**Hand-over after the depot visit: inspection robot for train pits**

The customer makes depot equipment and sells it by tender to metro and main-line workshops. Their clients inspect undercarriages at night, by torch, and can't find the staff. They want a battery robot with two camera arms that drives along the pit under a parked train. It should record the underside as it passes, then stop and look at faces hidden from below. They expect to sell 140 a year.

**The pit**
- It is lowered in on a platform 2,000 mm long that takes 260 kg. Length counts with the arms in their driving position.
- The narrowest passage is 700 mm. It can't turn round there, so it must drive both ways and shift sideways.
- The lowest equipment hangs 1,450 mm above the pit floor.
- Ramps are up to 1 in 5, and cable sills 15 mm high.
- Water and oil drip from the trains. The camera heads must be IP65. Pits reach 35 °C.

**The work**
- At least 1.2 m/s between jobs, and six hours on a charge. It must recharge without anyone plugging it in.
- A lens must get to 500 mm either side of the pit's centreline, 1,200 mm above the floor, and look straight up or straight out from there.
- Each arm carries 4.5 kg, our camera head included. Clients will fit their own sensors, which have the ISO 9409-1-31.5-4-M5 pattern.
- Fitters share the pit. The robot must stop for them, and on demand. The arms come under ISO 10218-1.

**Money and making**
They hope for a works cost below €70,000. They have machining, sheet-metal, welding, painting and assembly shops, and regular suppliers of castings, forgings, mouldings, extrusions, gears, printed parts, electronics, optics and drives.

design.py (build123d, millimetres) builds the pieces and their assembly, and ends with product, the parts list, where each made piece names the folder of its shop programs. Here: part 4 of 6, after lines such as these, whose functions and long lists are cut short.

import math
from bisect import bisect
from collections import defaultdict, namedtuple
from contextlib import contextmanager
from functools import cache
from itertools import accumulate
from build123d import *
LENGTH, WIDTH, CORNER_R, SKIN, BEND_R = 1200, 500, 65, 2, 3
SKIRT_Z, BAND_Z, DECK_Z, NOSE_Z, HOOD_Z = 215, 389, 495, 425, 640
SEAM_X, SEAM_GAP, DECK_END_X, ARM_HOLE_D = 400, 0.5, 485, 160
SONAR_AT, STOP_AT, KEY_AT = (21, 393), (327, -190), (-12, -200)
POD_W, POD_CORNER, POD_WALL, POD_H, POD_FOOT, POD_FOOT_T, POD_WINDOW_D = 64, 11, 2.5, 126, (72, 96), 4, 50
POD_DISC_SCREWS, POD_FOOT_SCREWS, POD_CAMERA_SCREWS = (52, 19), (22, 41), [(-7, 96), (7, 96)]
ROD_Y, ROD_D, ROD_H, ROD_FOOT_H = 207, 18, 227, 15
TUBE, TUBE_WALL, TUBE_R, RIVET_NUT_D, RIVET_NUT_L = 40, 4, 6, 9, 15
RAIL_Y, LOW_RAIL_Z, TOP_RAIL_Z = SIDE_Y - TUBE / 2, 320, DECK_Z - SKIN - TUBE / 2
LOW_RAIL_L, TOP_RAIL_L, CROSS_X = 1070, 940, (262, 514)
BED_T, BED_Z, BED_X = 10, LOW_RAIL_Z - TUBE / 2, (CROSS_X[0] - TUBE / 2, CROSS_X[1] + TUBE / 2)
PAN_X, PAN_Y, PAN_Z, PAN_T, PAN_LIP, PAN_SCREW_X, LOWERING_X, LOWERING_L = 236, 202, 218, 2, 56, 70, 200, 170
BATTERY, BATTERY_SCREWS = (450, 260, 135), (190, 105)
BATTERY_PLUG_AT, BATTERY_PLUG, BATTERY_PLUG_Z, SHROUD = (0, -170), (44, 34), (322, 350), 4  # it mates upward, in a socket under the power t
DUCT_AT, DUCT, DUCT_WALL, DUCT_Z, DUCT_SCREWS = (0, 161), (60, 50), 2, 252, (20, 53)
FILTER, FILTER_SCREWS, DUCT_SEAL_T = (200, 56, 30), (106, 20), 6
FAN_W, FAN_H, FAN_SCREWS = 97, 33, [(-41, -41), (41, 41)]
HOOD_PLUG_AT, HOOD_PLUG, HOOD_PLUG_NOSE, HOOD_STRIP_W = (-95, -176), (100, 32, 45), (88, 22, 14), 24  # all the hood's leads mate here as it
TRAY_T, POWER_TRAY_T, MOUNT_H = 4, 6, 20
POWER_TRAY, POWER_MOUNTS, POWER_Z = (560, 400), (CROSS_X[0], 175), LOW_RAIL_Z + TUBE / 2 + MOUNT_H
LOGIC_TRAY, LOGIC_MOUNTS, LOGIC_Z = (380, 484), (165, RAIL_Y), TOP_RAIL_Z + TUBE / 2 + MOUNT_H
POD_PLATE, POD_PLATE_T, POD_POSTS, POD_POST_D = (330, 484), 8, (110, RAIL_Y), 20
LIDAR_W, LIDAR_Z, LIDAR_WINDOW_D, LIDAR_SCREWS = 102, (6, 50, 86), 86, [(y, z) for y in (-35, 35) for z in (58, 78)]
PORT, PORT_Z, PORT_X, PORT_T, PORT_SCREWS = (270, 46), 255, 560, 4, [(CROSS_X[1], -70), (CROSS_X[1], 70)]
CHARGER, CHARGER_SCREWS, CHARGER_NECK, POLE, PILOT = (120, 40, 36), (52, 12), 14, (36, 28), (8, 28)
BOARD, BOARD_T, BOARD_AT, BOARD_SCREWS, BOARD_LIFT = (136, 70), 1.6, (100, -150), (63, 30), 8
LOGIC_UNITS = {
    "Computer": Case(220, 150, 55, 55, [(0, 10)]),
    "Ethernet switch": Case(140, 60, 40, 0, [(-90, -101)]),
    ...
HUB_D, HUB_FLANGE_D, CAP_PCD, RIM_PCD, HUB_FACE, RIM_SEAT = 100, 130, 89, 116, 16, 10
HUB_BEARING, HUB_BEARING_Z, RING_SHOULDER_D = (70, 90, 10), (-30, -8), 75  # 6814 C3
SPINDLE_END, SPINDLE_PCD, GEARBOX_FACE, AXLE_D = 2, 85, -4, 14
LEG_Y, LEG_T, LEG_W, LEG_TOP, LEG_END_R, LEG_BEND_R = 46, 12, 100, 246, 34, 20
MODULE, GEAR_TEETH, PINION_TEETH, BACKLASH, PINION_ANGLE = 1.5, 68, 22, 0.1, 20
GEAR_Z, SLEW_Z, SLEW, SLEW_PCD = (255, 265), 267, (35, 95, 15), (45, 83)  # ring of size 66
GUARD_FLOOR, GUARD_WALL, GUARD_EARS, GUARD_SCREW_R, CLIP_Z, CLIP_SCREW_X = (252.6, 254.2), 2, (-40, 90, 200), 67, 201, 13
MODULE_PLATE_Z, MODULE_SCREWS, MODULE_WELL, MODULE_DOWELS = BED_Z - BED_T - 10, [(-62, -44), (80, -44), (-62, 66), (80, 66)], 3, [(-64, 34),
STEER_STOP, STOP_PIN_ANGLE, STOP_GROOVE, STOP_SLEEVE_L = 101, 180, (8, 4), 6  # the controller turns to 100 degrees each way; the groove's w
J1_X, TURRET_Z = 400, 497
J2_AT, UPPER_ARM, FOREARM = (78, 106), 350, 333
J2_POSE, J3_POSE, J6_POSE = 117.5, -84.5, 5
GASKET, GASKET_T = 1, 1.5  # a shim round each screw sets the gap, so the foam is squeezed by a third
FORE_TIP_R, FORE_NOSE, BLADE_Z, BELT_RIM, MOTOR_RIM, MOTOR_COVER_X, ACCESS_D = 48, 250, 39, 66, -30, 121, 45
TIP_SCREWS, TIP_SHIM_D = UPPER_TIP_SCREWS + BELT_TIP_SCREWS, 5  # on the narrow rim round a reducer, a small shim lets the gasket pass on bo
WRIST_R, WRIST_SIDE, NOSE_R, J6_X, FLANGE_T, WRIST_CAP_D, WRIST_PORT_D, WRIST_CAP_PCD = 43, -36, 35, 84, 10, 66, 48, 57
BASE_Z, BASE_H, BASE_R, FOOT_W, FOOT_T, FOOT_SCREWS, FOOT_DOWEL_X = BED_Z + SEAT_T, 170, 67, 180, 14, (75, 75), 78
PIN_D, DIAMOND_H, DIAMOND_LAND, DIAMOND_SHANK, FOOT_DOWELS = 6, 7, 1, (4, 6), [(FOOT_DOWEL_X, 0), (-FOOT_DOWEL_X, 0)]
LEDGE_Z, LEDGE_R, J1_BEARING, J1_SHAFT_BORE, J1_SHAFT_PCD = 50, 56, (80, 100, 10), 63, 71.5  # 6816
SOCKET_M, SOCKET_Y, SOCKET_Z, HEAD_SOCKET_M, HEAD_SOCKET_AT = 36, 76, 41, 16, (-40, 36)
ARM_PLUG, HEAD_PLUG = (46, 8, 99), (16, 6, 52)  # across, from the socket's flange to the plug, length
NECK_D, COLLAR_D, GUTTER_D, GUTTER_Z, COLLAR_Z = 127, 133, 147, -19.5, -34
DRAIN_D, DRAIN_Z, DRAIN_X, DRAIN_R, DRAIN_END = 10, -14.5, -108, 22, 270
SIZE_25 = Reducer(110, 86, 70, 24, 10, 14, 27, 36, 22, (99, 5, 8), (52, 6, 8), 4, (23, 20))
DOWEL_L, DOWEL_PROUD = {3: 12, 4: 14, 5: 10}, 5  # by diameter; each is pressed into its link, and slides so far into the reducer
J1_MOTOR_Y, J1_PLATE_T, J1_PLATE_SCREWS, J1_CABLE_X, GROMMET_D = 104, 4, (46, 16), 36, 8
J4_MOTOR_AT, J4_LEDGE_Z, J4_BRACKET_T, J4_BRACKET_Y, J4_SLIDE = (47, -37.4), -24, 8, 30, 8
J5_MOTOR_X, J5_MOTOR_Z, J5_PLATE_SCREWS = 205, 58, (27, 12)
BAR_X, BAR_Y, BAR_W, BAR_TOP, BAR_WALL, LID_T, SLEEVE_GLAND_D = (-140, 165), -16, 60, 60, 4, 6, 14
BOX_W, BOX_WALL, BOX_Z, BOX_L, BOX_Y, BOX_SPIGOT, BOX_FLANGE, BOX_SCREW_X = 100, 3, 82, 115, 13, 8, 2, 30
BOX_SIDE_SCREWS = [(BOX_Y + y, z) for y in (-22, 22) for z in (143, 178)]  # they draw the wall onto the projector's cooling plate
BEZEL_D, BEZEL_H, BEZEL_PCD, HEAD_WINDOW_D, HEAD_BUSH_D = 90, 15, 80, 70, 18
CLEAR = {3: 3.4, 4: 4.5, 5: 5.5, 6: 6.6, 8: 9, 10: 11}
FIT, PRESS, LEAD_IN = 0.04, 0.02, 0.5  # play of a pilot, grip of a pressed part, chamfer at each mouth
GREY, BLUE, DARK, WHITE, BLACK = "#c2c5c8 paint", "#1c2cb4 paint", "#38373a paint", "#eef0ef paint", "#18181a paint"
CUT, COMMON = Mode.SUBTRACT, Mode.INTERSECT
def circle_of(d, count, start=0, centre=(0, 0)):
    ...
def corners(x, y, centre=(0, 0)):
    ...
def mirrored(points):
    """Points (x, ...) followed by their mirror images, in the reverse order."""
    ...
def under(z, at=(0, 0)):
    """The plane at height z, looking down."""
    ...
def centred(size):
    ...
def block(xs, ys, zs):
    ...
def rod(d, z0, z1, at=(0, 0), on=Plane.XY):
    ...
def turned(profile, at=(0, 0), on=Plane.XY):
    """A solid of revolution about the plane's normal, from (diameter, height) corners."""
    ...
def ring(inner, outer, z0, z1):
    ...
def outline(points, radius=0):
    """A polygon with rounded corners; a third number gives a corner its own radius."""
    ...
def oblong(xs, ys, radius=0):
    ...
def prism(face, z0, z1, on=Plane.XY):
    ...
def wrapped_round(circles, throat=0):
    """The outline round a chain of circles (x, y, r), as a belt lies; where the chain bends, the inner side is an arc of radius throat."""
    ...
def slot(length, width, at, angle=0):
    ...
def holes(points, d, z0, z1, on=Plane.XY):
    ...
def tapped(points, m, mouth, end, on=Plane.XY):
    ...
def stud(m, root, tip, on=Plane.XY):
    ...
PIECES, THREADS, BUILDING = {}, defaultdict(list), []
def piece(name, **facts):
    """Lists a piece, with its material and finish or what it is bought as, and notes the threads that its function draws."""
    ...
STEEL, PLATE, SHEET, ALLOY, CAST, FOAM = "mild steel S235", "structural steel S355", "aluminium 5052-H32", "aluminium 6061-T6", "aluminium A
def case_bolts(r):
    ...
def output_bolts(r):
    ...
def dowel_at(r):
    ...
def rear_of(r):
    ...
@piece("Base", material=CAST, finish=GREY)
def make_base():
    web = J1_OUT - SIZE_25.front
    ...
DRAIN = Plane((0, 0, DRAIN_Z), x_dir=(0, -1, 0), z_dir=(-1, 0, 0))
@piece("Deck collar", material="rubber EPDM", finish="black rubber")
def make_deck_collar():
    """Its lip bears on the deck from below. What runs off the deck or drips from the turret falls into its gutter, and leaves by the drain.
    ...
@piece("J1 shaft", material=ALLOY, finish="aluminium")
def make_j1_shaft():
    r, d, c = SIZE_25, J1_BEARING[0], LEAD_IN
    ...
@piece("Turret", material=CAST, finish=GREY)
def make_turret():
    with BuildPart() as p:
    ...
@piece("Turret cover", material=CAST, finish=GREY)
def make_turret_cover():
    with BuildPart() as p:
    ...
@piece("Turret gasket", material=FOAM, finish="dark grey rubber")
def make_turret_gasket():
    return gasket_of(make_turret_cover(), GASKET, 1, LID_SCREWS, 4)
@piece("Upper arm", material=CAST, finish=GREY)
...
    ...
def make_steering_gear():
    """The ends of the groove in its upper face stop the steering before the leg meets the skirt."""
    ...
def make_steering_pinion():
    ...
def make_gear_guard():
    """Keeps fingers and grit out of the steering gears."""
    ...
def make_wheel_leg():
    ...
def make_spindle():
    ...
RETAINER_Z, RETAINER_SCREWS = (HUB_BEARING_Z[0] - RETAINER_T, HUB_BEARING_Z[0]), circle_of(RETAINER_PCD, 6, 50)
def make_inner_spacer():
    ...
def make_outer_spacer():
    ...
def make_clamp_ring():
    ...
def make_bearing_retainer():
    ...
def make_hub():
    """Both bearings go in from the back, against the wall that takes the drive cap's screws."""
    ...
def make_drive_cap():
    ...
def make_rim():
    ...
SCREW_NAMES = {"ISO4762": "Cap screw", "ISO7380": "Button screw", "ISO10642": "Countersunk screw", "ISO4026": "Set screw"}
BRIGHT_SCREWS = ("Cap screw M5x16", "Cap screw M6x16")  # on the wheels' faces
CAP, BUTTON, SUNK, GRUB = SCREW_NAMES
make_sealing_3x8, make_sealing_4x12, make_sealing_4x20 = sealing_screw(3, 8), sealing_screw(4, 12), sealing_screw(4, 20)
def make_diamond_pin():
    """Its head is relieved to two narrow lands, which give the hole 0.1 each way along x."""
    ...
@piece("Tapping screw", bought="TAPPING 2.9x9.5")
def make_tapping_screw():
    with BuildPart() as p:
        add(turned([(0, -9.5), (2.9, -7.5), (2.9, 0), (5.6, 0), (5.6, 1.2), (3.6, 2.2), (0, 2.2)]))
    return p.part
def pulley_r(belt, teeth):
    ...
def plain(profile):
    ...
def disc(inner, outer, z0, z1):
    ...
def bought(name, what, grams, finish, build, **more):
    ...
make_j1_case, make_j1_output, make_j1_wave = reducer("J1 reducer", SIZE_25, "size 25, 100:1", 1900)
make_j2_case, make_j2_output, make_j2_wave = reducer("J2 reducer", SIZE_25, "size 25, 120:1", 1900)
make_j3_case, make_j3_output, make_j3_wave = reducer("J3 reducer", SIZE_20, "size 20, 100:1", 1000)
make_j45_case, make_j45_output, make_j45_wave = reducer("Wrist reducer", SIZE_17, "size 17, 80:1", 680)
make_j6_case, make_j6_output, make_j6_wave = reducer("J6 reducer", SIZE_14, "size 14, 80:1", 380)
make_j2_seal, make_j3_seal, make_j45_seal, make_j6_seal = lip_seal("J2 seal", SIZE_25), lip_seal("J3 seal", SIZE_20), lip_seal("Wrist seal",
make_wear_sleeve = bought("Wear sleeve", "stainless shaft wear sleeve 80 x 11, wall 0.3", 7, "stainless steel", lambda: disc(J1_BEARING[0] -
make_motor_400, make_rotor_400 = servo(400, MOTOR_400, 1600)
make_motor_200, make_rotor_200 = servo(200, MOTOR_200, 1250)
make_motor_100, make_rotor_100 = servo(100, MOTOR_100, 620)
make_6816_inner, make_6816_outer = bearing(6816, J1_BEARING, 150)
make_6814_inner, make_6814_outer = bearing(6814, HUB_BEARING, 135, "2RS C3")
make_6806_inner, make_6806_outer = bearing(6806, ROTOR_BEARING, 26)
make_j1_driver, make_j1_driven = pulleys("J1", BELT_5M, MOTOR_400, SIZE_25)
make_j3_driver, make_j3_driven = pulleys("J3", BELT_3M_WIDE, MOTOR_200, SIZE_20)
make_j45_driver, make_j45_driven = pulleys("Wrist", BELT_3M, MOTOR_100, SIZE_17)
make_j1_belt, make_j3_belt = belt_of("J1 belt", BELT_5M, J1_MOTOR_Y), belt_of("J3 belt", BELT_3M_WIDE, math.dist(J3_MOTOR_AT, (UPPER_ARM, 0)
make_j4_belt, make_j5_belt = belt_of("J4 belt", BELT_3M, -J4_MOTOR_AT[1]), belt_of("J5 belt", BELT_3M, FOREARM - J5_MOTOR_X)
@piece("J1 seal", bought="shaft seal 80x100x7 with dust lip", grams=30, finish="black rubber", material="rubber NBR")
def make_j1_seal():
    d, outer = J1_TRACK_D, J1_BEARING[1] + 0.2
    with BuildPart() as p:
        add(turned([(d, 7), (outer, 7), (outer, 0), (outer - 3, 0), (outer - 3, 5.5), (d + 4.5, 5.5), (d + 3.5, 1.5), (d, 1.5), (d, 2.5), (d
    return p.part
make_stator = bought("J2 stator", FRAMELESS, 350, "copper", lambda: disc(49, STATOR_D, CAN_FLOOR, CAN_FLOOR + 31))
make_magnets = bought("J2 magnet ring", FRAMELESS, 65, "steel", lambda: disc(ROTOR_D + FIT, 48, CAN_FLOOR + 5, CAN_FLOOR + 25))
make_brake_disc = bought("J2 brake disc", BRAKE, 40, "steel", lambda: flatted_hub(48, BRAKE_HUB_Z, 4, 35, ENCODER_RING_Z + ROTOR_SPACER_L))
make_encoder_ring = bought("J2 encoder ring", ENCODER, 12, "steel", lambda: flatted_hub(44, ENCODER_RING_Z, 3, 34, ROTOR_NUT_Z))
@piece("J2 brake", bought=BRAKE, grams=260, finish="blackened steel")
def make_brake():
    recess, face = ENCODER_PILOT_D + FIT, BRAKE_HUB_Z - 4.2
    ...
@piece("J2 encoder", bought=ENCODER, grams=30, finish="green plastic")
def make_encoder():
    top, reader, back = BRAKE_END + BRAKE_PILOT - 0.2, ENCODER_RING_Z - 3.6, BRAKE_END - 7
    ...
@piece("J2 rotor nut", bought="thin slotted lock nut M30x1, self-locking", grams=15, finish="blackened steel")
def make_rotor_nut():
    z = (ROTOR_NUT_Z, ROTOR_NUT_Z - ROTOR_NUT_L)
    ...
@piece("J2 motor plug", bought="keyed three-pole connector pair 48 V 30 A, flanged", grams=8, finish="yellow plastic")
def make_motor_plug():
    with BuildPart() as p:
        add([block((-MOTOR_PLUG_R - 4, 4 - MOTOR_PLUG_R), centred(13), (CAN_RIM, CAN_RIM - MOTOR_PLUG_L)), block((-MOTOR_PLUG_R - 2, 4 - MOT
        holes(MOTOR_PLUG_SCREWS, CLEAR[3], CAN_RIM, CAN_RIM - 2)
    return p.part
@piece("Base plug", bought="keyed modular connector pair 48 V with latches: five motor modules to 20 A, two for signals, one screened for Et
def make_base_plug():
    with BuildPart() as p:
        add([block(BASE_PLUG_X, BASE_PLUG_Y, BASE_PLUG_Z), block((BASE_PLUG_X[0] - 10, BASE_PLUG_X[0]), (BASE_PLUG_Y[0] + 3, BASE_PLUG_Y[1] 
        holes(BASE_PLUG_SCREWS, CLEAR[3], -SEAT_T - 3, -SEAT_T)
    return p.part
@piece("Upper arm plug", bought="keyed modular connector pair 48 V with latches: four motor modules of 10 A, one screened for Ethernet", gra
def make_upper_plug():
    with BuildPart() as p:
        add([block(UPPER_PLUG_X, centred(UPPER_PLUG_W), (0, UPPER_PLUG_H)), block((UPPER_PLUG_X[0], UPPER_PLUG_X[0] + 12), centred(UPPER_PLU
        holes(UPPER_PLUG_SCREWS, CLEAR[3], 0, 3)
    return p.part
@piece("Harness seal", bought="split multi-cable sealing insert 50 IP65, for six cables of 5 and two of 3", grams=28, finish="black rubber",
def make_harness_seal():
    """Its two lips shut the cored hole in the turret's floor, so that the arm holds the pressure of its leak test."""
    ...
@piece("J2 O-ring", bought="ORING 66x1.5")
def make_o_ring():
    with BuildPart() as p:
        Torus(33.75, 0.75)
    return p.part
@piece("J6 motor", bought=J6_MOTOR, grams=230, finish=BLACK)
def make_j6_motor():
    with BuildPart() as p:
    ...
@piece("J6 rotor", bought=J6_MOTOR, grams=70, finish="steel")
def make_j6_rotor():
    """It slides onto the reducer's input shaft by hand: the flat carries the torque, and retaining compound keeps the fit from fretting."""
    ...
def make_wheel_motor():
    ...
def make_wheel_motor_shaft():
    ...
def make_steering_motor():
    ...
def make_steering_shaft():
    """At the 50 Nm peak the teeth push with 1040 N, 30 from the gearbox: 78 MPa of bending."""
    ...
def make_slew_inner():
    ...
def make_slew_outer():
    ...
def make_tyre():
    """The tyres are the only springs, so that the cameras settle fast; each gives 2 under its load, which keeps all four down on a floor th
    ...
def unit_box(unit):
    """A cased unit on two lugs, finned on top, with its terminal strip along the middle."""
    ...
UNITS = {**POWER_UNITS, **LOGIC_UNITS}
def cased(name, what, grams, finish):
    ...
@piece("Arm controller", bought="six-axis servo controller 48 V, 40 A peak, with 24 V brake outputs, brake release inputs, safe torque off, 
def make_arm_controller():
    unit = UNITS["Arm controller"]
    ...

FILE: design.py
@piece("Battery socket", bought="floating blind-mate battery socket 48 V: two poles of 150 A, two of 60 A and eight signal contacts", grams=180, finish="black plastic")
def make_battery_socket():
    mouth, end = (z - POWER_Z - POWER_TRAY_T for z in BATTERY_PLUG_Z)
    with BuildPart() as p:
        add(unit_box(UNITS["Battery socket"]))
        add(prism(oblong(*(centred(size + 2 * SHROUD) for size in BATTERY_PLUG), 3), mouth + 4, 0))
        add(prism(oblong(*(centred(size + 0.6) for size in BATTERY_PLUG)), mouth, end + 2), mode=CUT)
    return p.part


HOOD_CONNECTOR = "floating blind-mate docking connector 48 V 10 A, with modules for four Ethernet, two coaxial and 36 signal leads"
POD_PLATE_Z = HOOD_Z - SKIN - POD_PLATE_T


@piece("Hood socket", bought=HOOD_CONNECTOR, grams=320, finish="grey plastic")
def make_hood_socket():
    (length, width, height), (*nose, depth) = HOOD_PLUG, HOOD_PLUG_NOSE
    at, top = Pos(0, -(width + HOOD_STRIP_W) / 2), POD_PLATE_Z - height - LOGIC_Z - TRAY_T - 2
    with BuildPart() as p:
        add([unit_box(UNITS["Hood socket"]), block(centred(length - 6), centred(width), (0, top)).moved(at)])
        add(block(*(centred(size + 0.6) for size in nose), (top - depth, top)).moved(at), mode=CUT)
    return p.part


@piece("Hood plug", bought=HOOD_CONNECTOR, grams=220, finish="grey plastic")
def make_hood_plug():
    """Its tapered nose finds the socket from 4 aside."""
    (length, width, height), (*nose, depth) = HOOD_PLUG, HOOD_PLUG_NOSE
    with BuildPart() as p:
        add([block(centred(length + 24), centred(width), (-3, 0)), block(centred(length), centred(width), (-height, 0)), block(*map(centred, nose), (-height - depth, -height))])
        chamfer(p.edges().group_by(Axis.Z)[0], 4)
        holes(unit_screws(UNITS["Hood socket"]), CLEAR[4], -3, 0)
    return p.part


make_wheel_driver = cased("Wheel driver", "two-axis servo driver 48 V, 30 A peak, with 24 V brake outputs, brake release input, encoder output and safe torque off", 500, "aluminium")
make_contactor = cased("Contactor", "DC contactor 48 V 150 A, coil 24 V 12 W", 420, "black plastic")
make_main_fuse = cased("Main fuse", "fuse 80 V 100 A in holder", 120, "black plastic")
make_control_fuse = cased("Control fuse", "fuse 58 V 15 A in holder", 25, "black plastic")
make_fuse_block = cased("Fuse block", "covered six-way fuse block 58 V, with two fuses of 40 A and four of 30 A", 170, "black plastic")
make_busbar = cased("Busbar", "covered busbar 48 V 150 A", 160, "black plastic")
make_precharge = cased("Precharge unit", "precharge resistor 25 ohm 50 W with relay", 110, "aluminium")
make_precharge_fuse = cased("Precharge fuse", "time-lag fuse 80 V 1 A in holder", 15, "black plastic")
make_release_unit = cased("Brake release unit", "brake release unit 24 V 3 A, fused, with force-guided relays, an enabling loop, and its own NiMH standby pack of 2 Ah and charger", 800, DARK)
make_converter_24 = cased("Converter 24 V", "DC converter 48 V to 24 V 400 W", 600, "aluminium")
make_converter_12 = cased("Converter 12 V", "DC converter 48 V to 12 V 150 W", 330, "aluminium")
make_computer = cased("Computer", "industrial computer 12 V 90 W with CAN port, image capture and encoder-driven trigger outputs", 3000, BLACK)
make_switch = cased("Ethernet switch", "gigabit switch 24 V 10 W, 16 ports with power over Ethernet (IEEE 802.3bt) from its own 54 V booster, 100 W in all", 700, DARK)
make_safety = cased("Safety controller", "two-channel safety controller 24 V 5 W", 350, "yellow plastic")
make_radio = cased("Radio", "Wi-Fi and 5G router 24 V 8 W", 300, DARK)
make_inertial = cased("Inertial sensor", "inertial sensor 5 V 1 W", 60, "aluminium")


@piece("Battery", bought="lithium iron phosphate battery 48 V 60 Ah with management board (CAN), protection, thermistors, a main relay worked by a key input, and a fused charge port that its pilot contact wakes, all on one blind-mate plug", grams=35000, finish="#2b4f86 paint")
def make_battery():
    (length, width, height), (foot, top) = BATTERY, (z - PAN_Z - PAN_T for z in BATTERY_PLUG_Z)
    with BuildPart() as plug:
        add(block(*map(centred, BATTERY_PLUG), (foot, top)).moved(Pos(*BATTERY_PLUG_AT)))
        chamfer(plug.edges().group_by(Axis.Z)[-1], 3)
    with BuildPart() as p:
        add(prism(oblong(centred(length), centred(width), 8), 0, height))
        add(block(centred(BATTERY_PLUG[0] + 16), (BATTERY_PLUG_AT[1] - BATTERY_PLUG[1] / 2 - 3, -width / 2), (foot - 50, foot)))
        add(plug.part)
        tapped(corners(*BATTERY_SCREWS), 8, 0, 16)
    return p.part


@piece("Fan", bought="centrifugal fan 24 V 20 W, 97x97x33, 60 m3/h at 250 Pa, with tachometer and outlet guard", grams=190, finish="black plastic")
def make_fan():
    """It draws through its underside, and blows toward -y. The 133 W under the hood warm its air by 7 K, and the 230 W of the whole body by 12 K."""
    half = FAN_W / 2
    with BuildPart() as p:
        add([rod(FAN_W, 0, FAN_H), block((-10, half), (-half, 0), (0, FAN_H))])
        add([prism(Face(wrapped_round([(0, 0, 6), (*at, 6)])), 0, FAN_H) for at in FAN_SCREWS])
        add([rod(FAN_W - 4, 2, FAN_H - 2), block((-8, half - 2), (-half, 0), (2, FAN_H - 2)), rod(72, 0, 2)], mode=CUT)
        add([rod(30, 14, FAN_H - 2), rod(76, FAN_H - 5, FAN_H - 3), *(block((29, 38), (-0.5, 0.5), (4, FAN_H - 4)).moved(Rot(0, 0, angle)) for angle in range(0, 360, 20))])
        add([block((x, x + 1.5), (-half, 1.5 - half), (0, FAN_H)) for x in range(0, 41, 8)])
        holes(FAN_SCREWS, CLEAR[4], 0, FAN_H)
    return p.part


@piece("Air filter", bought="inlet filter 200x56x30 with a G3 mat, which is changed through its grille", grams=90, finish="black plastic", material="ABS")
def make_air_filter():
    length, width, height = FILTER
    with BuildPart() as p:  # the mat is left out
        add([prism(oblong(centred(length + 24), centred(width + 8), 4), -3, 0), prism(oblong(centred(length), centred(width), 3), 0, height)])
        add([block(centred(length - 4), centred(width - 4), (0, height - 2)), prism(duct_section(-8), 0, height)], mode=CUT)
        add([prism(slot(length - 10, 6, (0, y)), -3, 0) for y in range(-20, 21, 8)], mode=CUT)
        holes(corners(*FILTER_SCREWS), CLEAR[4], -3, 0)
    return p.part


@piece("Duct seal", bought="self-adhesive EPDM foam frame 66x56x6", grams=1.5, finish="dark grey rubber", material=FOAM)
def make_duct_seal():
    """The duct's end sinks 2 into it as the pan is drawn up."""
    with BuildPart() as p:
        add(prism(duct_section(6) - duct_section(-8), 0, DUCT_SEAL_T))
    return p.part


@piece("Drain tube", bought="polyurethane tube 10x8, 250 long", grams=9, finish="black plastic", material="TPU")
def make_drain_tube():
    with BuildPart() as p:
        with BuildLine(Plane.XZ):
            FilletPolyline((-GUTTER_D / 2 - 2, DRAIN_Z), (DRAIN_X, DRAIN_Z), (DRAIN_X, DRAIN_END - DECK_Z + SKIN), radius=DRAIN_R)
        with BuildSketch(DRAIN.offset(GUTTER_D / 2 + 2)):
            Circle(DRAIN_D / 2)
            Circle(DRAIN_D / 2 - 1, mode=CUT)
        sweep()
    return p.part


CHARGING_BLOCK = "charging contact block 48 V 60 A, two plated copper poles and a pilot sunk in an insulating body"


def contact(size, d):
    """A plate whose stem ends inside the block's neck."""
    with BuildPart() as p:
        add([prism(oblong(centred(size[0]), centred(size[1]), 2), CHARGER[2] - 3, CHARGER[2]), rod(d, -PORT_T, CHARGER[2] - 3)])
    return p.part


make_charging_contacts = bought("Charging contacts", CHARGING_BLOCK, 44, "copper", lambda: contact(POLE, 8), material="copper")
make_pilot_contact = bought("Pilot contact", CHARGING_BLOCK, 10, "copper", lambda: contact(PILOT, 4), material="copper")


@piece("Contact block", bought=CHARGING_BLOCK, grams=240, finish="black plastic", material="PA6-GF30 V0")
def make_contact_block():
    """Its necks line the bracket's holes: 6 of plastic or more lie between any contact and the steel."""
    with BuildPart() as p:
        add(prism(oblong(centred(CHARGER[0]), centred(CHARGER[1]), 5), 0, CHARGER[2]))
        chamfer(p.edges().group_by(Axis.Z)[-1], 3)  # leads the dock's sprung brushes on
        for at, neck, stem, make in [*((at, 22, 8, make_charging_contacts) for at in PORT_DEVICES), ((0, 0), 16, 4, make_pilot_contact)]:
            add(rod(neck, -CHARGER_NECK, 0, at))
            add(make().moved(Pos(*at)), mode=CUT)
            holes([at], stem, -CHARGER_NECK, 0)
        tapped(corners(*CHARGER_SCREWS), 4, 0, 12)
    return p.part


@piece("Towing eye", bought="eye bolt DIN 580 M8", grams=60, finish="zinc steel")
def make_towing_eye():
    with BuildPart() as p:
        add([rod(20, 0, 6), Solid.make_torus(14, 4, Plane.YZ).moved(Pos(0, 0, 18.5))])
        stud(8, 0, -13)
    return p.part


@piece("Nut M8", bought="ISO4032 M8")
def make_nut_8():
    with BuildPart() as p:
        add(prism(outline(circle_of(15, 6)), 0, 6.8))
        holes([(0, 0)], 8, 0, 6.8)
    return p.part


@piece("Lowering screw", bought="hexagon screw M6x170, threaded to the head", grams=32, finish="zinc steel")
def make_lowering_screw():
    with BuildPart() as p:
        add(prism(outline(circle_of(11.5, 6)), 0, 4))
        stud(6, 0, -LOWERING_L)
    return p.part


@piece("Rubber mount", bought="rubber mount 20x20, M6 stud and M6 socket", grams=18, finish="black rubber")
def make_rubber_mount():
    with BuildPart() as p:
        add(rod(20, 0, MOUNT_H))
        stud(6, 0, -RIVET_NUT_L)
        tapped([(0, 0)], 6, MOUNT_H, MOUNT_H - 9)
    return p.part


@piece("Rivet nut", bought="steel rivet nut M6, flush head, grip 3 to 5", grams=4, finish="zinc steel")
def make_rivet_nut():
    with BuildPart() as p:  # the bulge that the setting tool draws up behind the wall is left out
        add(turned([(0, -RIVET_NUT_L), (RIVET_NUT_D - 1, -RIVET_NUT_L), (RIVET_NUT_D + PRESS, 1 - RIVET_NUT_L), (RIVET_NUT_D + PRESS, 0), (7, 0), (7, -6), (0, -6)]))
        tapped([(0, 0)], 6, -6, -RIVET_NUT_L)
    return p.part


SHIMS = {m: f"Shim {m}" for m in (3, 4)}
make_shim_3 = bought(SHIMS[3], "shim washer DIN 988 3x6x1", 0.17, "steel", lambda: disc(3.1, 6, 0, GASKET))
make_shim_4 = bought(SHIMS[4], "shim washer DIN 988 4x8x1", 0.3, "steel", lambda: disc(4.1, 8, 0, GASKET))
make_tip_shim = bought("Tip shim", "precision shim washer 3x5x1", 0.1, "steel", lambda: disc(3.1, TIP_SHIM_D, 0, GASKET))
make_peel_shim = bought("Peel shim", "laminated shim washer 3x6, 30 layers of 0.05, peeled to suit", 0.17, "brass", lambda: disc(3.1, 6, 0, GASKET))


@piece("Board spacer", bought="hexagon spacer M3x8, male and female", grams=1.6, finish="brass")
def make_board_spacer():
    with BuildPart() as p:
        add(prism(outline(circle_of(6.3, 6)), 0, BOARD_LIFT))
        stud(3, 0, -5)
        tapped([(0, 0)], 3, BOARD_LIFT, 1.5)
    return p.part


@piece("Lidar", bought="safety laser scanner 24 V 4 W IP65, type 3 to IEC 61496, 102x102x80, 275 degrees, two safe outputs and scan data over Ethernet", grams=700, finish="black plastic")
def make_lidar():
    half, (low, waist, top) = LIDAR_W / 2, LIDAR_Z
    with BuildPart() as p:
        add(prism(outline([(-half, -half, 3), (half, -half, 30), (half, half, 30), (-half, half, 3)]), waist, top))
        add(turned([(0, waist), (LIDAR_WINDOW_D - 14, waist), (LIDAR_WINDOW_D, low + 6), (LIDAR_WINDOW_D, low), (0, low)]))
        tapped(LIDAR_SCREWS, 5, -half, 11 - half, Plane.YZ)
    return p.part


def panel_part(head, m, length):
    """A part whose threaded barrel passes through a panel; head is its profile above the panel."""
    with BuildPart() as p:
        add(turned([(0, 0), *head]))
        stud(m, 0, -length)
    return p.part


def panel_nut(m):
    with BuildPart() as p:
        add(prism(outline(circle_of(m + 9, 6)), -4, 0))
        tapped([(0, 0)], m, 0, -4)
    return p.part


def cable_bush(hole, bore, length):
    return plain([(bore, -length), (hole + 0.5, -length), (hole + 0.5, 0), (hole + 3, 0), (hole + 3, 1.2), (bore, 1.2)])


@piece("Cable clamp", bought="cable clamp 6 mm, for an M4 screw", grams=2.5, finish="black plastic", material="PA6")
def make_cable_clamp():
    with BuildPart() as p:
        add(prism(outline([(-6, 0), (CLIP_SCREW_X + 6, 0), (CLIP_SCREW_X + 6, 3), (6, 3), (6, 16, 5), (-6, 16, 5)]), -5, 5, SIDE))
        holes([(0, 10)], 6, -5, 5, SIDE)
        holes([(CLIP_SCREW_X, 0)], CLEAR[4], 0, 3)
    return p.part


@piece("Collar clamp", bought="worm-drive hose clamp DIN 3017 120-140, band 9", grams=30, finish="stainless steel")
def make_collar_clamp():
    with BuildPart() as p:
        add([ring(COLLAR_D - 0.6, COLLAR_D + 0.8, COLLAR_Z + 1, COLLAR_Z + 10), block((-10, 10), (-COLLAR_D / 2, -COLLAR_D / 2 - 9), (COLLAR_Z, COLLAR_Z + 10))])
    return p.part


STOP = "emergency stop button 22 mm, three break contacts 24 V"
make_stop_collar = bought("Stop button collar", STOP, 45, "#e8b020 plastic", lambda: panel_part([(34, 0), (34, 4), (30, 12), (0, 12)], 22, 40))
make_stop_head = bought("Stop button", STOP, 15, "#d42020 plastic", lambda: plain([(0, 12), (22, 12), (22, 17), (40, 19), (40, 26), (36, 30), (22, 32), (0, 32.5)]))
KEY_SWITCH, ANTENNA = "key switch 22 mm, 48 V 10 A", "glass-fibre rod antenna, M12 bulkhead"
make_key_switch = bought("Key switch", KEY_SWITCH, 50, "steel", lambda: panel_part([(29, 0), (29, 5), (26, 8), (0, 8)], 22, 34))
make_key_grip = bought("Key grip", KEY_SWITCH, 10, "black plastic", lambda: plain([(0, 8), (18, 8), (18, 14), (24, 15), (24, 24), (0, 25)]))
make_sonar = bought("Ultrasonic sensor", "ultrasonic sensor 24 V 1 W, M16", 25, "black plastic", lambda: panel_part([(20, 0), (20, 1.5), (18, 2.5), (12, 2.5), (11, 1.5), (0, 1.5)], 16, 28))
make_nut_22 = bought("Panel nut M22", "panel nut M22x1.5", 5, "black plastic", lambda: panel_nut(22))
make_nut_16 = bought("Panel nut M16", "panel nut M16x1.5", 4, "black plastic", lambda: panel_nut(16))
make_nut_12 = bought("Lock nut M12", "thin lock nut M12", 5.5, "zinc steel", lambda: panel_nut(12))
make_rod_foot = bought("Antenna foot", ANTENNA, 45, "steel", lambda: panel_part([(ROD_D + 2, 0), (ROD_D + 2, ROD_FOOT_H - 1), (ROD_D, ROD_FOOT_H), (0, ROD_FOOT_H)], 12, 16))
make_rod = bought("Antenna", ANTENNA, 95, "white plastic", lambda: plain([(0, ROD_FOOT_H), (ROD_D, ROD_FOOT_H), (ROD_D, ROD_H - 3), (ROD_D - 5, ROD_H), (0, ROD_H)]))
make_range_finder = bought("Range finder", "laser range finder 24 V 2 W, M12 foot", 90, "white plastic", lambda: panel_part([(42, 0), (42, 12), (36, 17), (0, 17)], 12, 16))


def socket(flange, m, coupling, length):
    """It screws into the base's wall, and a plug's nut screws onto its barrel."""
    with BuildPart() as p:
        add(rod(flange, 0, 4))
        stud(m, 0, -11)
        stud(coupling, 4, length)
    return p.part


def cable_plug(size, coupling, socket_l):
    d, start, length = size
    with BuildPart() as p:
        add(turned([(0, start), (d, start), (d, start + 0.25 * length), (0.88 * d, start + 0.25 * length), (0.88 * d, start + 0.8 * length), (0.6 * d, start + length), (0, start + length)]))
        tapped([(0, 0)], coupling, start, socket_l)
    return p.part


# 18 phases, 12 brake cores, 24 encoder cores and the screen; at their peaks J1 and J2 take 14 and 18 A, the others 9 at most
make_socket = bought("Arm socket", "keyed hybrid socket M40 IP67, 55 contacts: 6 of 30 A, 12 of 13 A, 37 of 3 A, M36 thread", 170, "steel", lambda: socket(42, SOCKET_M, 40, 18))
make_arm_plug = bought("Arm plug", "keyed hybrid plug M40 IP67, 55 contacts, straight", 330, "steel", lambda: cable_plug(ARM_PLUG, 40, 18))
make_head_socket = bought("Head socket", "Ethernet socket M12 X-coded IP67, 8 contacts, M16 thread", 25, "steel", lambda: socket(20, HEAD_SOCKET_M, 12, 14))
make_head_plug = bought("Head plug", "Ethernet plug M12 X-coded IP67, 8 contacts, straight", 30, "steel", lambda: cable_plug(HEAD_PLUG, 12, 14))
make_brake_selector = bought("Brake selector", "key-operated selector switch 22 mm IP65 24 V, 14 positions, with two positively opening contacts that are closed only at 'run', where the key comes out", 70,
                             "black plastic", lambda: panel_part([(29, 0), (29, 5), (24, 7), (22, 20), (0, 20)], 22, 34))
make_release_button = bought("Brake release button", "push button 22 mm IP65 24 V, one make contact", 35, "yellow plastic", lambda: panel_part([(29, 0), (29, 14), (24, 14), (24, 12), (0, 12)], 22, 34))
make_stop_sleeve = bought("Stop sleeve", "steel spacer 8x4.2x6", 1.7, "steel", lambda: disc(4.2, 7.9, 0, STOP_SLEEVE_L))
make_drive_camera = bought("Driving camera", "barrel camera IP67, 2 W over Ethernet (IEEE 802.3af)", 50, "black plastic", lambda: plain([(0, -26), (22.1, -26), (22.1, 0), (30, 0), (30, 4), (27, 6), (18, 6), (16, 4), (0, 4)]))
make_port_plug = bought("Port plug", "rubber plug 7.5", 1, "black rubber", lambda: plain([(0, -6.5), (7, -6.5), (8.7, -4.2), (7.9, -4.2), (7.9, 0), (10, 0), (9, 1), (0, 1.2)]), material="rubber EPDM")
make_access_plug = bought("Access plug", "rubber blanking plug 45", 9, "#c2c5c8 rubber", lambda: plain([(41, -7), (ACCESS_D - 1, -7), (ACCESS_D + 1.6, -4.7), (ACCESS_D + 0.8, -4.7), (ACCESS_D + 0.8, 0), (ACCESS_D + 4, 0), (ACCESS_D + 3, 1.2), (0, 1.2), (0, -1), (41, -1)]), material="rubber EPDM")
make_grommet = bought("Grommet", "rubber grommet 8x5", 0.3, "black rubber", lambda: cable_bush(GROMMET_D, 5.1, J1_PLATE_T), material="rubber EPDM")
make_head_bush = bought("Cable bush", "rubber cable bush 18x14", 1, "black rubber", lambda: cable_bush(HEAD_BUSH_D, 14, LID_T), material="rubber EPDM")
make_sleeve_gland = bought("Sleeve gland", "stepped rubber grommet IP67 for a hole of 14, a tube of 10 and a cable of 5", 1, "black rubber",
                           lambda: plain([(9.7, -BAR_WALL), (SLEEVE_GLAND_D + 0.5, -BAR_WALL), (SLEEVE_GLAND_D + 0.5, 0), (19, 0), (19, 1.2), (8, 3), (5, 3), (5, -1), (9.7, -1)]), material="rubber EPDM")
make_pod_window = bought("Pod window", "filter glass 50x2", 10, "#141418 glass", lambda: disc(0, POD_WINDOW_D, 2, 4), material="glass")
make_head_window = bought("Head window", "filter glass 70x3", 29, "#141418 glass", lambda: disc(0, HEAD_WINDOW_D, BEZEL_H - 5, BEZEL_H - 2), material="glass")
make_bar_window = bought("Bar window", "filter glass 32x2", 4, "#141418 glass", lambda: disc(0, 32, 0, 2), material="glass")


@piece("Pod camera", bought="line-scan camera IP67 with laser line and trigger input, 6 W over Ethernet", grams=380, finish=BLACK)
def make_pod_camera():
    """Its block bears on one wall of the tube; a pad takes up the play at the other."""
    near, far = POD_BORE / 2, POD_PLAY - POD_BORE / 2
    with BuildPart() as p:
        add([block((-20, 20), (-20, 20), (50, 102)), block((-14, 14), (-near, -far), (90, 102)), rod(36, 102, POD_H - 5)])
        tapped(POD_CAMERA_SCREWS, 3, near, near - 8, SIDE)
        tapped(POD_CAMERA_SCREWS, 3, far, far + 8, SIDE)
    return p.part


@piece("Camera pad", bought="self-adhesive EPDM foam pad 28x12x1.5", grams=0.1, finish="dark grey rubber", material=FOAM)
def make_camera_pad():
    faces = (POD_PLAY - POD_BORE / 2 - GASKET_T, POD_PLAY - POD_BORE / 2)
    with BuildPart() as p:
        add(prism(oblong((-14, 14), (90, 102)), *faces, SIDE))
        holes(POD_CAMERA_SCREWS, CLEAR[3], *faces, SIDE)
    return p.part


@piece("Pod gland", bought="cable gland M20x1.5 IP68 with split insert for two cables", grams=12, finish="black plastic", material="PA6")
def make_pod_gland():
    with BuildPart() as p:
        add([prism(outline(circle_of(27, 6)), 0, 4), turned([(0, 4), (22, 4), (22, GLAND_H - 4), (16, GLAND_H), (0, GLAND_H)])])
        stud(GLAND_M, 0, -8)
        for d, at in GLAND_WAYS.items():
            holes([at], d, -8, GLAND_H)
    return p.part


@piece("Bar camera", bought="area camera 12 V 3 W, 29 x 29 x 22, with S-mount (M12) lens 16 x 17", grams=60, finish=BLACK)
def make_bar_camera():
    with BuildPart() as p:
        add([block(centred(29), centred(29), (0, 22)), rod(12, 22, 30), rod(16, 30, 39)])
        tapped(mirrored([(10, 0)]), 3, 0, 7)
    return p.part


@piece("Side camera", bought="side-looking camera IP67 12 V 3 W with fluted lens hood, M20 with O-ring", grams=160, finish=BLACK)
def make_side_camera():
    with BuildPart() as p:
        add(turned([(0, 0), (40, 0), (40, 12), (56, 16), (56, 42), (46, 42), (42, 36), (0, 36)]))
        holes(circle_of(62, 10), 10, 18, 42)
        stud(20, 0, -12)
    return p.part


COOLING_X = GASKET + BOX_WALL - BOX_W / 2  # the face of the projector's cooling plate


def cooling_plate():
    return oblong((BOX_Y - 28, BOX_Y + 28), (BOX_SIDE_SCREWS[0][1] - 5, BOX_SIDE_SCREWS[1][1] + 5))


@piece("Projector", bought="stripe projector 20 W over Ethernet (IEEE 802.3bt, class 5: 40 W), with hub and 12 V converter for three cameras", grams=700, finish=BLACK)
def make_projector():
    with BuildPart() as p:
        add([block((-38, 36), (BOX_Y - 16, BOX_Y + 38), (BOX_FLOOR, BOX_FLOOR + 62)), rod(52, BOX_FLOOR + 62, BOX_FLOOR + 98, (0, BOX_Y + 4)), prism(cooling_plate(), COOLING_X, -38, Plane.YZ)])
        tapped(PROJECTOR_AT, 4, BOX_FLOOR, BOX_FLOOR + 12)
        tapped(BOX_SIDE_SCREWS, 3, COOLING_X, COOLING_X + 7, Plane.YZ)
    return p.part


@piece("Thermal pad", bought="self-adhesive silicone gap pad 56x45x1.2", grams=7, finish="grey rubber", material="silicone")
def make_thermal_pad():
    with BuildPart() as p:
        add(prism(cooling_plate(), COOLING_X - 1.2, COOLING_X, Plane.YZ))
        holes(BOX_SIDE_SCREWS, CLEAR[3], COOLING_X - 1.2, COOLING_X, Plane.YZ)
    return p.part


# ======== Layout: every copy's place and body, in the order of assembly

PLACES, BODIES, STEPS = defaultdict(list), defaultdict(list, frame=[]), [[]]
JOINS, JOINTS, STOPS, COUPLES, DRIVES, TOOLS, CABLES, WHEELS = [], [], [], [], [], [], [], []
HERE, UP, DOWN = Location(), (0, 0, 1), (0, 0, -1)
J1_MOTOR = Pos(0, J1_MOTOR_Y, LEDGE_Z + J1_PLATE_T) * Rot(180, 0, 0)
J4_MOTOR = Plane.YZ.location * Pos(0, J4_MOTOR_AT[1], J4_MOTOR_AT[0])
J5_MOTOR = Pos(J5_MOTOR_X, 0, J5_MOTOR_Z) * Rot(0, 0, 180)
STEER_MOTOR_AT = Pos(*PINION_AT, BED_Z - BED_T) * Rot(0, 0, PINION_ANGLE + 90) * Rot(180, 0, 0)
KEY = HOOD_SLOPE.location * Pos(KEY_AT[0], -KEY_AT[1])


def spot(at, point=(0, 0, 0)):
    return [round(v, 3) for v in (at * Pos(*point)).position]


def heading(at, way):
    return [round(v, 6) for v in Vector(way).normalized().transform(Plane(at).reverse_transform, is_direction=True)]


def place(make, at, body="frame"):
    name = getattr(make, "piece", make)
    PLACES[name].append(at)
    BODIES[body].append(f"{name}-{len(PLACES[name])}")
    return BODIES[body][-1]


def approach(at, way, travel):
    """From where a step comes: one direction, or a list of moves from its place outward."""
    if isinstance(way, list):
        return {"path": [[round(v * Vector(move).length, 3) for v in heading(at, move)] for move in way]}
    return {"from": heading(at, way), "travel": travel}


def put(copies, at=HERE, way=UP, travel=400):
    """One step: the copies come in from the side way, told in the frame at."""
    STEPS[-1].append({"put": list(copies), **approach(at, way, travel)} if STEPS[-1] else {"put": list(copies)})
    return copies


def fit(make, at, body="frame", way=UP, travel=400):
    return put([place(make, at, body)], at, way, travel)[0]


@contextmanager
def aside(name, at=HERE, way=UP, travel=400):
    """A group that is built on the bench and then fitted as one."""
    STEPS.append([])
    yield
    steps = STEPS.pop()
    STEPS[-1].append({"group": name, "steps": steps})
    STEPS[-1].append({"put": [f"@{name}"], **approach(at, way, travel)})


def screw_in(make, length, at, points, z, side=1, body="frame"):
    """Screws whose heads bear at height z of the frame at, on its upper (1) or lower (-1) side. All go in with medium thread locker."""
    return put([place(make, at * Pos(*p, z) * Rot(90 - 90 * side, 0, 0), body) for p in points], at, (0, 0, side), length + 12)

def screws(kind, m, length, *where):
    name = f"{SCREW_NAMES[kind]} M{m}x{length}"
    finish = {"finish": "stainless steel"} if kind == BUTTON else {"finish": "zinc steel"} if name in BRIGHT_SCREWS else {}
    PIECES[name] = {"bought": f"{kind} M{m}x{length}", **finish}
    return screw_in(name, length, *where)


def dowel(d, length, at, into, body="frame", way=UP):
    name = f"Dowel {d}x{length}"
    PIECES[name] = {"bought": f"ISO2338 {d}x{length}"}
    join(fit(name, at, body, way, length + 30), into, "press")


def output_dowel(r, face, link, body):
    """It is pressed into the bare link on the bench, so that no force goes through the reducer's bearing."""
    dowel(r.dowel, DOWEL_L[r.dowel], face * Pos(*dowel_at(r)[0], -DOWEL_PROUD), link, body, DOWN)


def locating_pins(at, points, length, proud, into):
    """A round pin gives the place, and a diamond pin the angle: its lands stand across the line between the two."""
    (x0, y0), (x1, y1) = points
    dowel(PIN_D, length, at * Pos(x0, y0, proud - length), into)
    join(fit(make_diamond_pin, at * Pos(x1, y1) * Rot(0, 0, math.degrees(math.atan2(y1 - y0, x1 - x0))), travel=30), into, "press")


def join(a, b, how):
    JOINS.append([a, b, how])


def hinge(name, on, moves, at, limits=None):
    """The limits are the hard stops where a joint has them, and otherwise the controller's; it also keeps the arms off the body, and each head off its forearm and the other arm."""
    JOINTS.append({"name": name, "type": "hinge", "on": on, "moves": moves, "at": spot(at), "axis": heading(at, UP), **({"range": list(limits)} if limits else {})})


def drive(joint, by, rated, peak, speed):
    DRIVES.append({"joint": joint, "by": list(by), "rated": rated, "peak": peak, "speed": speed, "brake": True})


def pair(makes, at, bodies, way=UP, travel=150):
    """The parts of one bought unit, each on the body that carries it."""
    return put([place(make, at, body) for make, body in zip(makes, bodies)], at, way, travel)


def weld_frame():
    """MIG fillet welds; the frame is powder coated as one."""
    ends, upright = [Rot(0, 0, turn) for turn in (0, 180)], Rot(0, -90, 0)
    beds = put([place(make_bed_plate, end) for end in ends])
    rails = put([place(make_lower_rail, end * Pos(0, -RAIL_Y, LOW_RAIL_Z)) for end in ends])
    riveted = [(rail, at, PAN_NUTS, -1) for rail, at in zip(rails, PLACES[make_lower_rail.piece])]
    for bed in beds:
        for rail in rails:
            join(bed, rail, "weld")
    for end, bed in zip(ends, beds):
        for x in CROSS_X:
            cross = fit(make_cross_tube, at := end * Pos(x, 0, LOW_RAIL_Z) * Rot(0, 0, 90))
            riveted.append((cross, at, CROSS_NUTS, 1))
            for other in (*rails, bed):
                join(cross, other, "weld")
    for end, rail in zip(ends, rails):
        posts = put([place(make_post, end * Pos(0, -RAIL_Y, POST_Z) * Rot(0, 0, turn) * Pos(-SEAM_X, 0) * upright) for turn in (0, 180)])
        top = fit(make_top_rail, at := end * Pos(0, -RAIL_Y, TOP_RAIL_Z))
        riveted.append((top, at, TOP_NUTS, 1))
        for post in posts:
            join(post, rail, "weld")
            join(post, top, "weld")
    for name, at, points, side in riveted:
        for nut in put([place(make_rivet_nut, at * Pos(*p, side * TUBE / 2) * Rot(90 - 90 * side, 0, 0)) for p in points], at, (0, 0, side), 25):
            join(nut, name, "crimp")


def wheel_module(name, at):
    fork, wheel, pinion, axle = f"{name} fork", f"{name} wheel", f"{name} pinion", at * AXLE.location
    with aside(f"{name} module", at, DOWN, 500):
        plate = fit(make_module_plate, at)
        locating_pins(at * Pos(0, 0, BED_Z - BED_T), MODULE_DOWELS, 16, DIAMOND_H, plate)
        pair((make_slew_outer, make_slew_inner), at * Pos(0, 0, SLEW_Z), ("frame", fork), DOWN)
        screws(CAP, 4, 16, at, [p for p in SLEW_RING_SCREWS if math.dist(p, STOP_PIN) > 1], ring_seat := SLEW_Z + 4.4, -1)
        fit(make_stop_sleeve, at * Pos(*STOP_PIN, ring_seat - STOP_SLEEVE_L), way=DOWN, travel=20)
        (pin,) = screws(CAP, 4, 25, at, [STOP_PIN], ring_seat - STOP_SLEEVE_L, -1)
        pinion_at = at * Pos(*PINION_AT) * Rot(0, 0, PINION_ANGLE + (PINION_ANGLE * GEAR_TEETH + 180) / PINION_TEETH)
        steering = put([place(make_steering_motor, at * STEER_MOTOR_AT), place(make_steering_shaft, pinion_at * under(BED_Z - BED_T).location, pinion)], travel=150)
        screws(CAP, 5, 20, at, STEER_SCREWS, MODULE_PLATE_Z, -1)
        small = fit(make_steering_pinion, pinion_at, pinion, DOWN, 60)
        screws(GRUB, 4, 5, pinion_at * Plane.YZ.location, [(0, PINION_SCREW_Z)], -STEER_SHAFT_D / 2 - 5, -1, pinion)
        large = fit(make_steering_gear, at, fork, DOWN, 60)
        fit(make_gear_guard, at, "frame", DOWN, 60)
        screws(BUTTON, 4, 10, at, GUARD_SCREWS, MODULE_PLATE_Z - GUARD_WALL, -1)
        fit(make_wheel_leg, at, fork, DOWN, 60)
        screws(CAP, 4, 45, at, SLEW_SCREWS, LEG_TOP - LEG_T, -1, fork)
        fit(make_cable_clamp, at * CLIP.location, fork, UP, 30)
        screws(BUTTON, 4, 10, at * CLIP.location, [(CLIP_SCREW_X, 0)], 3, 1, fork)
        fit(make_spindle, axle, fork, UP, 120)
        screws(CAP, 6, 20, axle, SPINDLE_SCREWS, -LEG_Y - LEG_T, -1, fork)
        motor = pair((make_wheel_motor, make_wheel_motor_shaft), axle * Rot(0, 0, 90), (fork, wheel), DOWN, 120)
        with aside(f"{name} hub", axle, UP, 150):
            hub = fit(make_hub, axle * Rot(0, 0, 90), wheel)
            for z in HUB_BEARING_Z[::-1]:
                join(pair((make_6814_inner, make_6814_outer), axle * Pos(0, 0, z), (fork, wheel), DOWN, 60)[1], hub, "press")
                if z == HUB_BEARING_Z[1]:
                    pair((make_inner_spacer, make_outer_spacer), axle, (fork, wheel), DOWN, 60)
            fit(make_bearing_retainer, axle * Rot(0, 0, 90), wheel, DOWN, 30)
            screws(BUTTON, 3, 10, axle * Rot(0, 0, 90), RETAINER_SCREWS, RETAINER_Z[0], -1, wheel)
        fit(make_clamp_ring, axle, fork, UP, 100)
        screws(CAP, 5, 16, axle, GEARBOX_SCREWS, SPINDLE_END + 4, 1, fork)
        fit(make_drive_cap, axle * Rot(0, 0, 90), wheel, UP, 100)
        screws(CAP, 5, 16, axle * Rot(0, 0, 90), circle_of(CAP_PCD, 6), HUB_FACE + 7, 1, wheel)
        with aside(f"{name} rim", axle, UP, 150):
            rim = fit(make_rim, axle * Rot(0, 0, 90), wheel)
            tyre = fit(make_tyre, axle, wheel, UP, 100)
            join(tyre, rim, "glue")
        screws(CAP, 6, 16, axle * Rot(0, 0, 90), circle_of(RIM_PCD, 6, 20), HUB_FACE, 1, wheel)
    screws(CAP, 8, 16, at, MODULE_SCREWS, MODULE_PLATE_Z + MODULE_WELL, -1)
    hinge(f"{name} steering", "frame", fork, at * Pos(0, 0, SLEW_Z + SLEW[2] / 2), (-STEER_STOP, STEER_STOP))
    STOPS.extend({"joint": f"{name} steering", "at": end, "between": [large, pin]} for end in (-STEER_STOP, STEER_STOP))
    hinge(f"{name} pinion", "frame", pinion, at * Pos(*PINION_AT, BED_Z))
    hinge(f"{name} wheel", fork, wheel, axle * Pos(0, 0, -12))
    COUPLES.append({"follows": f"{name} pinion", "drive": f"{name} steering", "ratio": -GEAR_TEETH / PINION_TEETH, "between": [small, large]})
    drive(f"{name} steering", steering, 25, 50, 90)  # 0.32 Nm x 40 x 3.09 x 0.8 gives 32
    drive(f"{name} wheel", motor, 25, 60, 780)  # 1.27 Nm x 25 x 0.94 gives 30, and the brake 32; a slope of 15 degrees takes 18, and the tyre slips at 55
    WHEELS.append([f"{name} wheel", tyre])


def belly():
    """With the short screws out, the four long ones let pan and battery down by 150 onto a dolly, which is drawn out between the wheels.
    No lead is tied to either: the battery's plug draws out of its socket in the first 20."""
    floor = PAN_Z + PAN_T
    with aside("belly", HERE, DOWN, 400):
        fit(make_belly_pan, HERE)
        fit(make_battery, Pos(0, 0, floor))
        screws(CAP, 8, 16, HERE, corners(*BATTERY_SCREWS), PAN_Z, -1)
        with aside("air inlet", HERE, DOWN, 60):
            inlet = fit(make_air_filter, Pos(*DUCT_AT, PAN_Z))
            join(fit(make_duct_seal, Pos(*DUCT_AT, PAN_Z + FILTER[2]), travel=20), inlet, "glue")
        screws(BUTTON, 4, 6, HERE, corners(*FILTER_SCREWS, DUCT_AT), PAN_Z - 3, -1)
    put([place(make_lowering_screw, under(BED_Z - PAN_T, at).location) for at in LOWERING_SCREWS], way=DOWN, travel=LOWERING_L + 10)
    screws(BUTTON, 6, 16, HERE, PAN_SCREWS, BED_Z - PAN_T, -1)


def cooling(at):
    """The duct hangs under the computer tray, and the fan stands over it."""
    with aside("air duct", at, DOWN, 60):
        flange = fit(make_duct_flange, at)
        join(fit(make_air_duct, at, way=DOWN, travel=30), flange, "weld")
    screws(BUTTON, 4, 10, at, corners(*DUCT_SCREWS), DUCT_TOP, -1)
    fit(make_fan, at * Pos(0, 0, LOGIC_Z + TRAY_T), travel=120)
    screws(CAP, 4, 40, at, FAN_SCREWS, LOGIC_Z + TRAY_T + FAN_H)


def tray_with(make, z, t, mounts, units):
    put([place(make_rubber_mount, Pos(*at, z - MOUNT_H)) for at in corners(*mounts)], travel=30)
    with aside(make.piece.lower()):
        fit(make, Pos(0, 0, z))
        put([place(name, Pos(*at, z + t)) for name, unit in units.items() for at in unit.places], travel=120)
        screws(BUTTON, 4, 8, HERE, [p for unit in units.values() for at in unit.places for p in unit_screws(unit, at)], z + t + 3)
        if units is LOGIC_UNITS:
            put([place(make_board_spacer, Pos(*at, z + t)) for at in corners(*BOARD_SCREWS, BOARD_AT)], travel=30)
            fit(make_distribution_board, Pos(*BOARD_AT, z + t + BOARD_LIFT), travel=120)
            screws(BUTTON, 3, 6, HERE, corners(*BOARD_SCREWS, BOARD_AT), z + t + BOARD_LIFT + BOARD_T)
            cooling(Pos(*DUCT_AT))
    screws(BUTTON, 6, t + 6, HERE, corners(*mounts), z + t)


def reducer_with_sleeve(makes, r, parent, child, bodies, make_sleeve):
    """A reducer with its cable sleeve; parent and child are its output face's frames in the two links."""
    case, output, wave = put([place(make, at, body) for make, at, body in zip(makes, (parent, child, parent), bodies)])
    cable_sleeve = fit(make_sleeve, child, bodies[1], UP, 140)
    join(cable_sleeve, output, "glue")
    return case, output, wave


def belt_pulley(make, belt, teeth, bore, at, body):
    name = fit(make, at, body, DOWN, 40)
    length = 3 if pulley_r(belt, teeth) - bore / 2 < 8 else 6
    screws(GRUB, 3, length, at * Plane.YZ.location, [(0, 0)], -bore / 2 - length, -1, body)
    return name


def pulley_z(r, belt):
    return rear_of(r) - r.stub + belt.flange / 2 + (r is not SIZE_25)


class BeltJoint:
    """One belt-driven joint: its reducer and its motor each go in as a group, and the belt is laid on last."""

    def __init__(self, name, on, moves, r, belt, parent, child, motor):
        self.name, self.on, self.moves, self.r, self.belt, self.parent, self.child, self.motor = name, on, moves, r, belt, parent, child, motor
        self.line = parent * Pos(0, 0, pulley_z(r, belt))

    def reducer(self, makes, make_sleeve, make_pulley, way, length):
        r, wave_body = self.r, f"{self.name} input"
        with aside(f"{self.name} reducer", self.parent, way, 150):
            _, self.output, self.wave = reducer_with_sleeve(makes, r, self.parent, self.child, (self.on, self.moves, wave_body), make_sleeve)
            self.driven = belt_pulley(make_pulley, self.belt, self.belt.driven, r.shaft, self.line, wave_body)
            join(self.driven, self.wave, "glue")  # retaining compound
        screws(CAP, r.case_bolts[1], length, self.parent, case_bolts(r), -r.front - r.thick * (way == DOWN), way[2], self.on)

    def motor_on(self, m, makes, make_plate, plate_at, t, length, make_pulley, way):
        rotor_body = f"{self.name} rotor"
        reach = (self.motor.inverse() * self.line).position.Z
        with aside(f"{self.name} motor", self.motor, way, 150):
            self.by = pair(makes, self.motor, (self.on, rotor_body))
            self.plate = put([place(make_plate, plate_at, self.on)], self.motor, UP, 60)[0]
            screws(BUTTON, m.thread, length, self.motor, motor_bolts(m), t, 1, self.on)
            self.driver = belt_pulley(make_pulley, self.belt, self.belt.driver, m.shaft, self.motor * Pos(0, 0, reach) * Rot(180, 0, 0), rotor_body)
        self.pulley_at = self.motor * Pos(0, 0, reach)

    def close(self, make_belt, ratio, limits, rating, sense=1):
        x, y, _ = (self.line.inverse() * self.pulley_at).position
        belt = place(make_belt, self.line * Rot(0, 0, math.degrees(math.atan2(y, x))), self.on)
        STEPS[-1].append({"put": [belt], "in_place": "wound"})  # an endless belt: with the motor slackened, it is hung on the reducer's pulley and slid onto the open end of the motor's
        turn = Rot(90 - 90 * sense, 0, 0)
        hinge(self.name, self.on, self.moves, self.parent * Pos(0, 0, -7.5) * turn, limits)
        hinge(f"{self.name} input", self.on, f"{self.name} input", self.parent * Pos(0, 0, rear_of(self.r) + 2) * turn)
        hinge(f"{self.name} rotor", self.on, f"{self.name} rotor", self.parent * Pos(x, y, (self.parent.inverse() * self.motor).position.Z) * turn)
        COUPLES.append({"follows": f"{self.name} input", "drive": self.name, "ratio": -ratio, "between": [self.wave, self.output], "unit": True})
        COUPLES.append({"follows": f"{self.name} rotor", "drive": f"{self.name} input", "between": [self.driver, self.driven], "belt": belt})
        drive(self.name, self.by, *rating)


def direct_joint(name, on, moves, at, wave, output, by, ratio, limits, rating):
    hinge(name, on, moves, at * Pos(0, 0, -7.5), limits)
    hinge(f"{name} rotor", on, f"{name} rotor", at * Pos(0, 0, -25))
    COUPLES.append({"follows": f"{name} rotor", "drive": name, "ratio": -ratio, "between": [wave, output], "unit": True})
    drive(name, by, *rating)


def link_on(make, at, body, r, face, web, length, make_seal):
    """A link with its dowel and lip seal goes onto a reducer's output and is bolted from inside."""
    with aside(f"{body} with seal", face, UP, 200):
        link = fit(make, at, body)
        output_dowel(r, face, link, body)
        join(fit(make_seal, face, body, DOWN, 40), link, "press")
    screws(CAP, r.output_bolts[1], length, face, output_bolts(r), web, 1, body)
    return link


def cover_on(make, make_gasket, at, body, points, m, length, joint, seat_z, side):
    fit(make_gasket, at, body, (0, 0, side), 60)
    put([place(make_tip_shim if p in TIP_SCREWS else SHIMS[m], at * Pos(*p, joint) * Rot(90 - 90 * side, 0, 0), body) for p in points], at, (0, 0, side), 20)
    cover = fit(make, at, body, (0, 0, side), 80)
    screws(CAP, m, length, at, points, seat_z, side, body)
    return cover


class Arm:

    def __init__(self, name, turn):
        self.name, self.end = name, Rot(0, 0, turn)
        self.base = self.end * Pos(J1_X, 0, BASE_Z)
        self.turret = self.end * Pos(J1_X, 0, TURRET_Z) * Plane.XZ.location
        self.upper = self.turret * Pos(*J2_AT) * Rot(0, 0, J2_POSE)
        self.elbow = self.upper * Pos(UPPER_ARM, 0) * Rot(0, 0, J3_POSE)
        self.wrist = self.elbow * Pos(FOREARM, 0)
        self.head = self.wrist * Plane((J6_X + FLANGE_T, 0, 0), x_dir=(0, 0, -1), z_dir=(1, 0, 0)).location * Rot(0, 0, -J6_POSE)
        self.bodies = [f"{name} {link}" for link in ("turret", "upper arm", "elbow", "forearm", "wrist", "head")]


ARMS = [Arm("front", 0), Arm("rear", 180)]
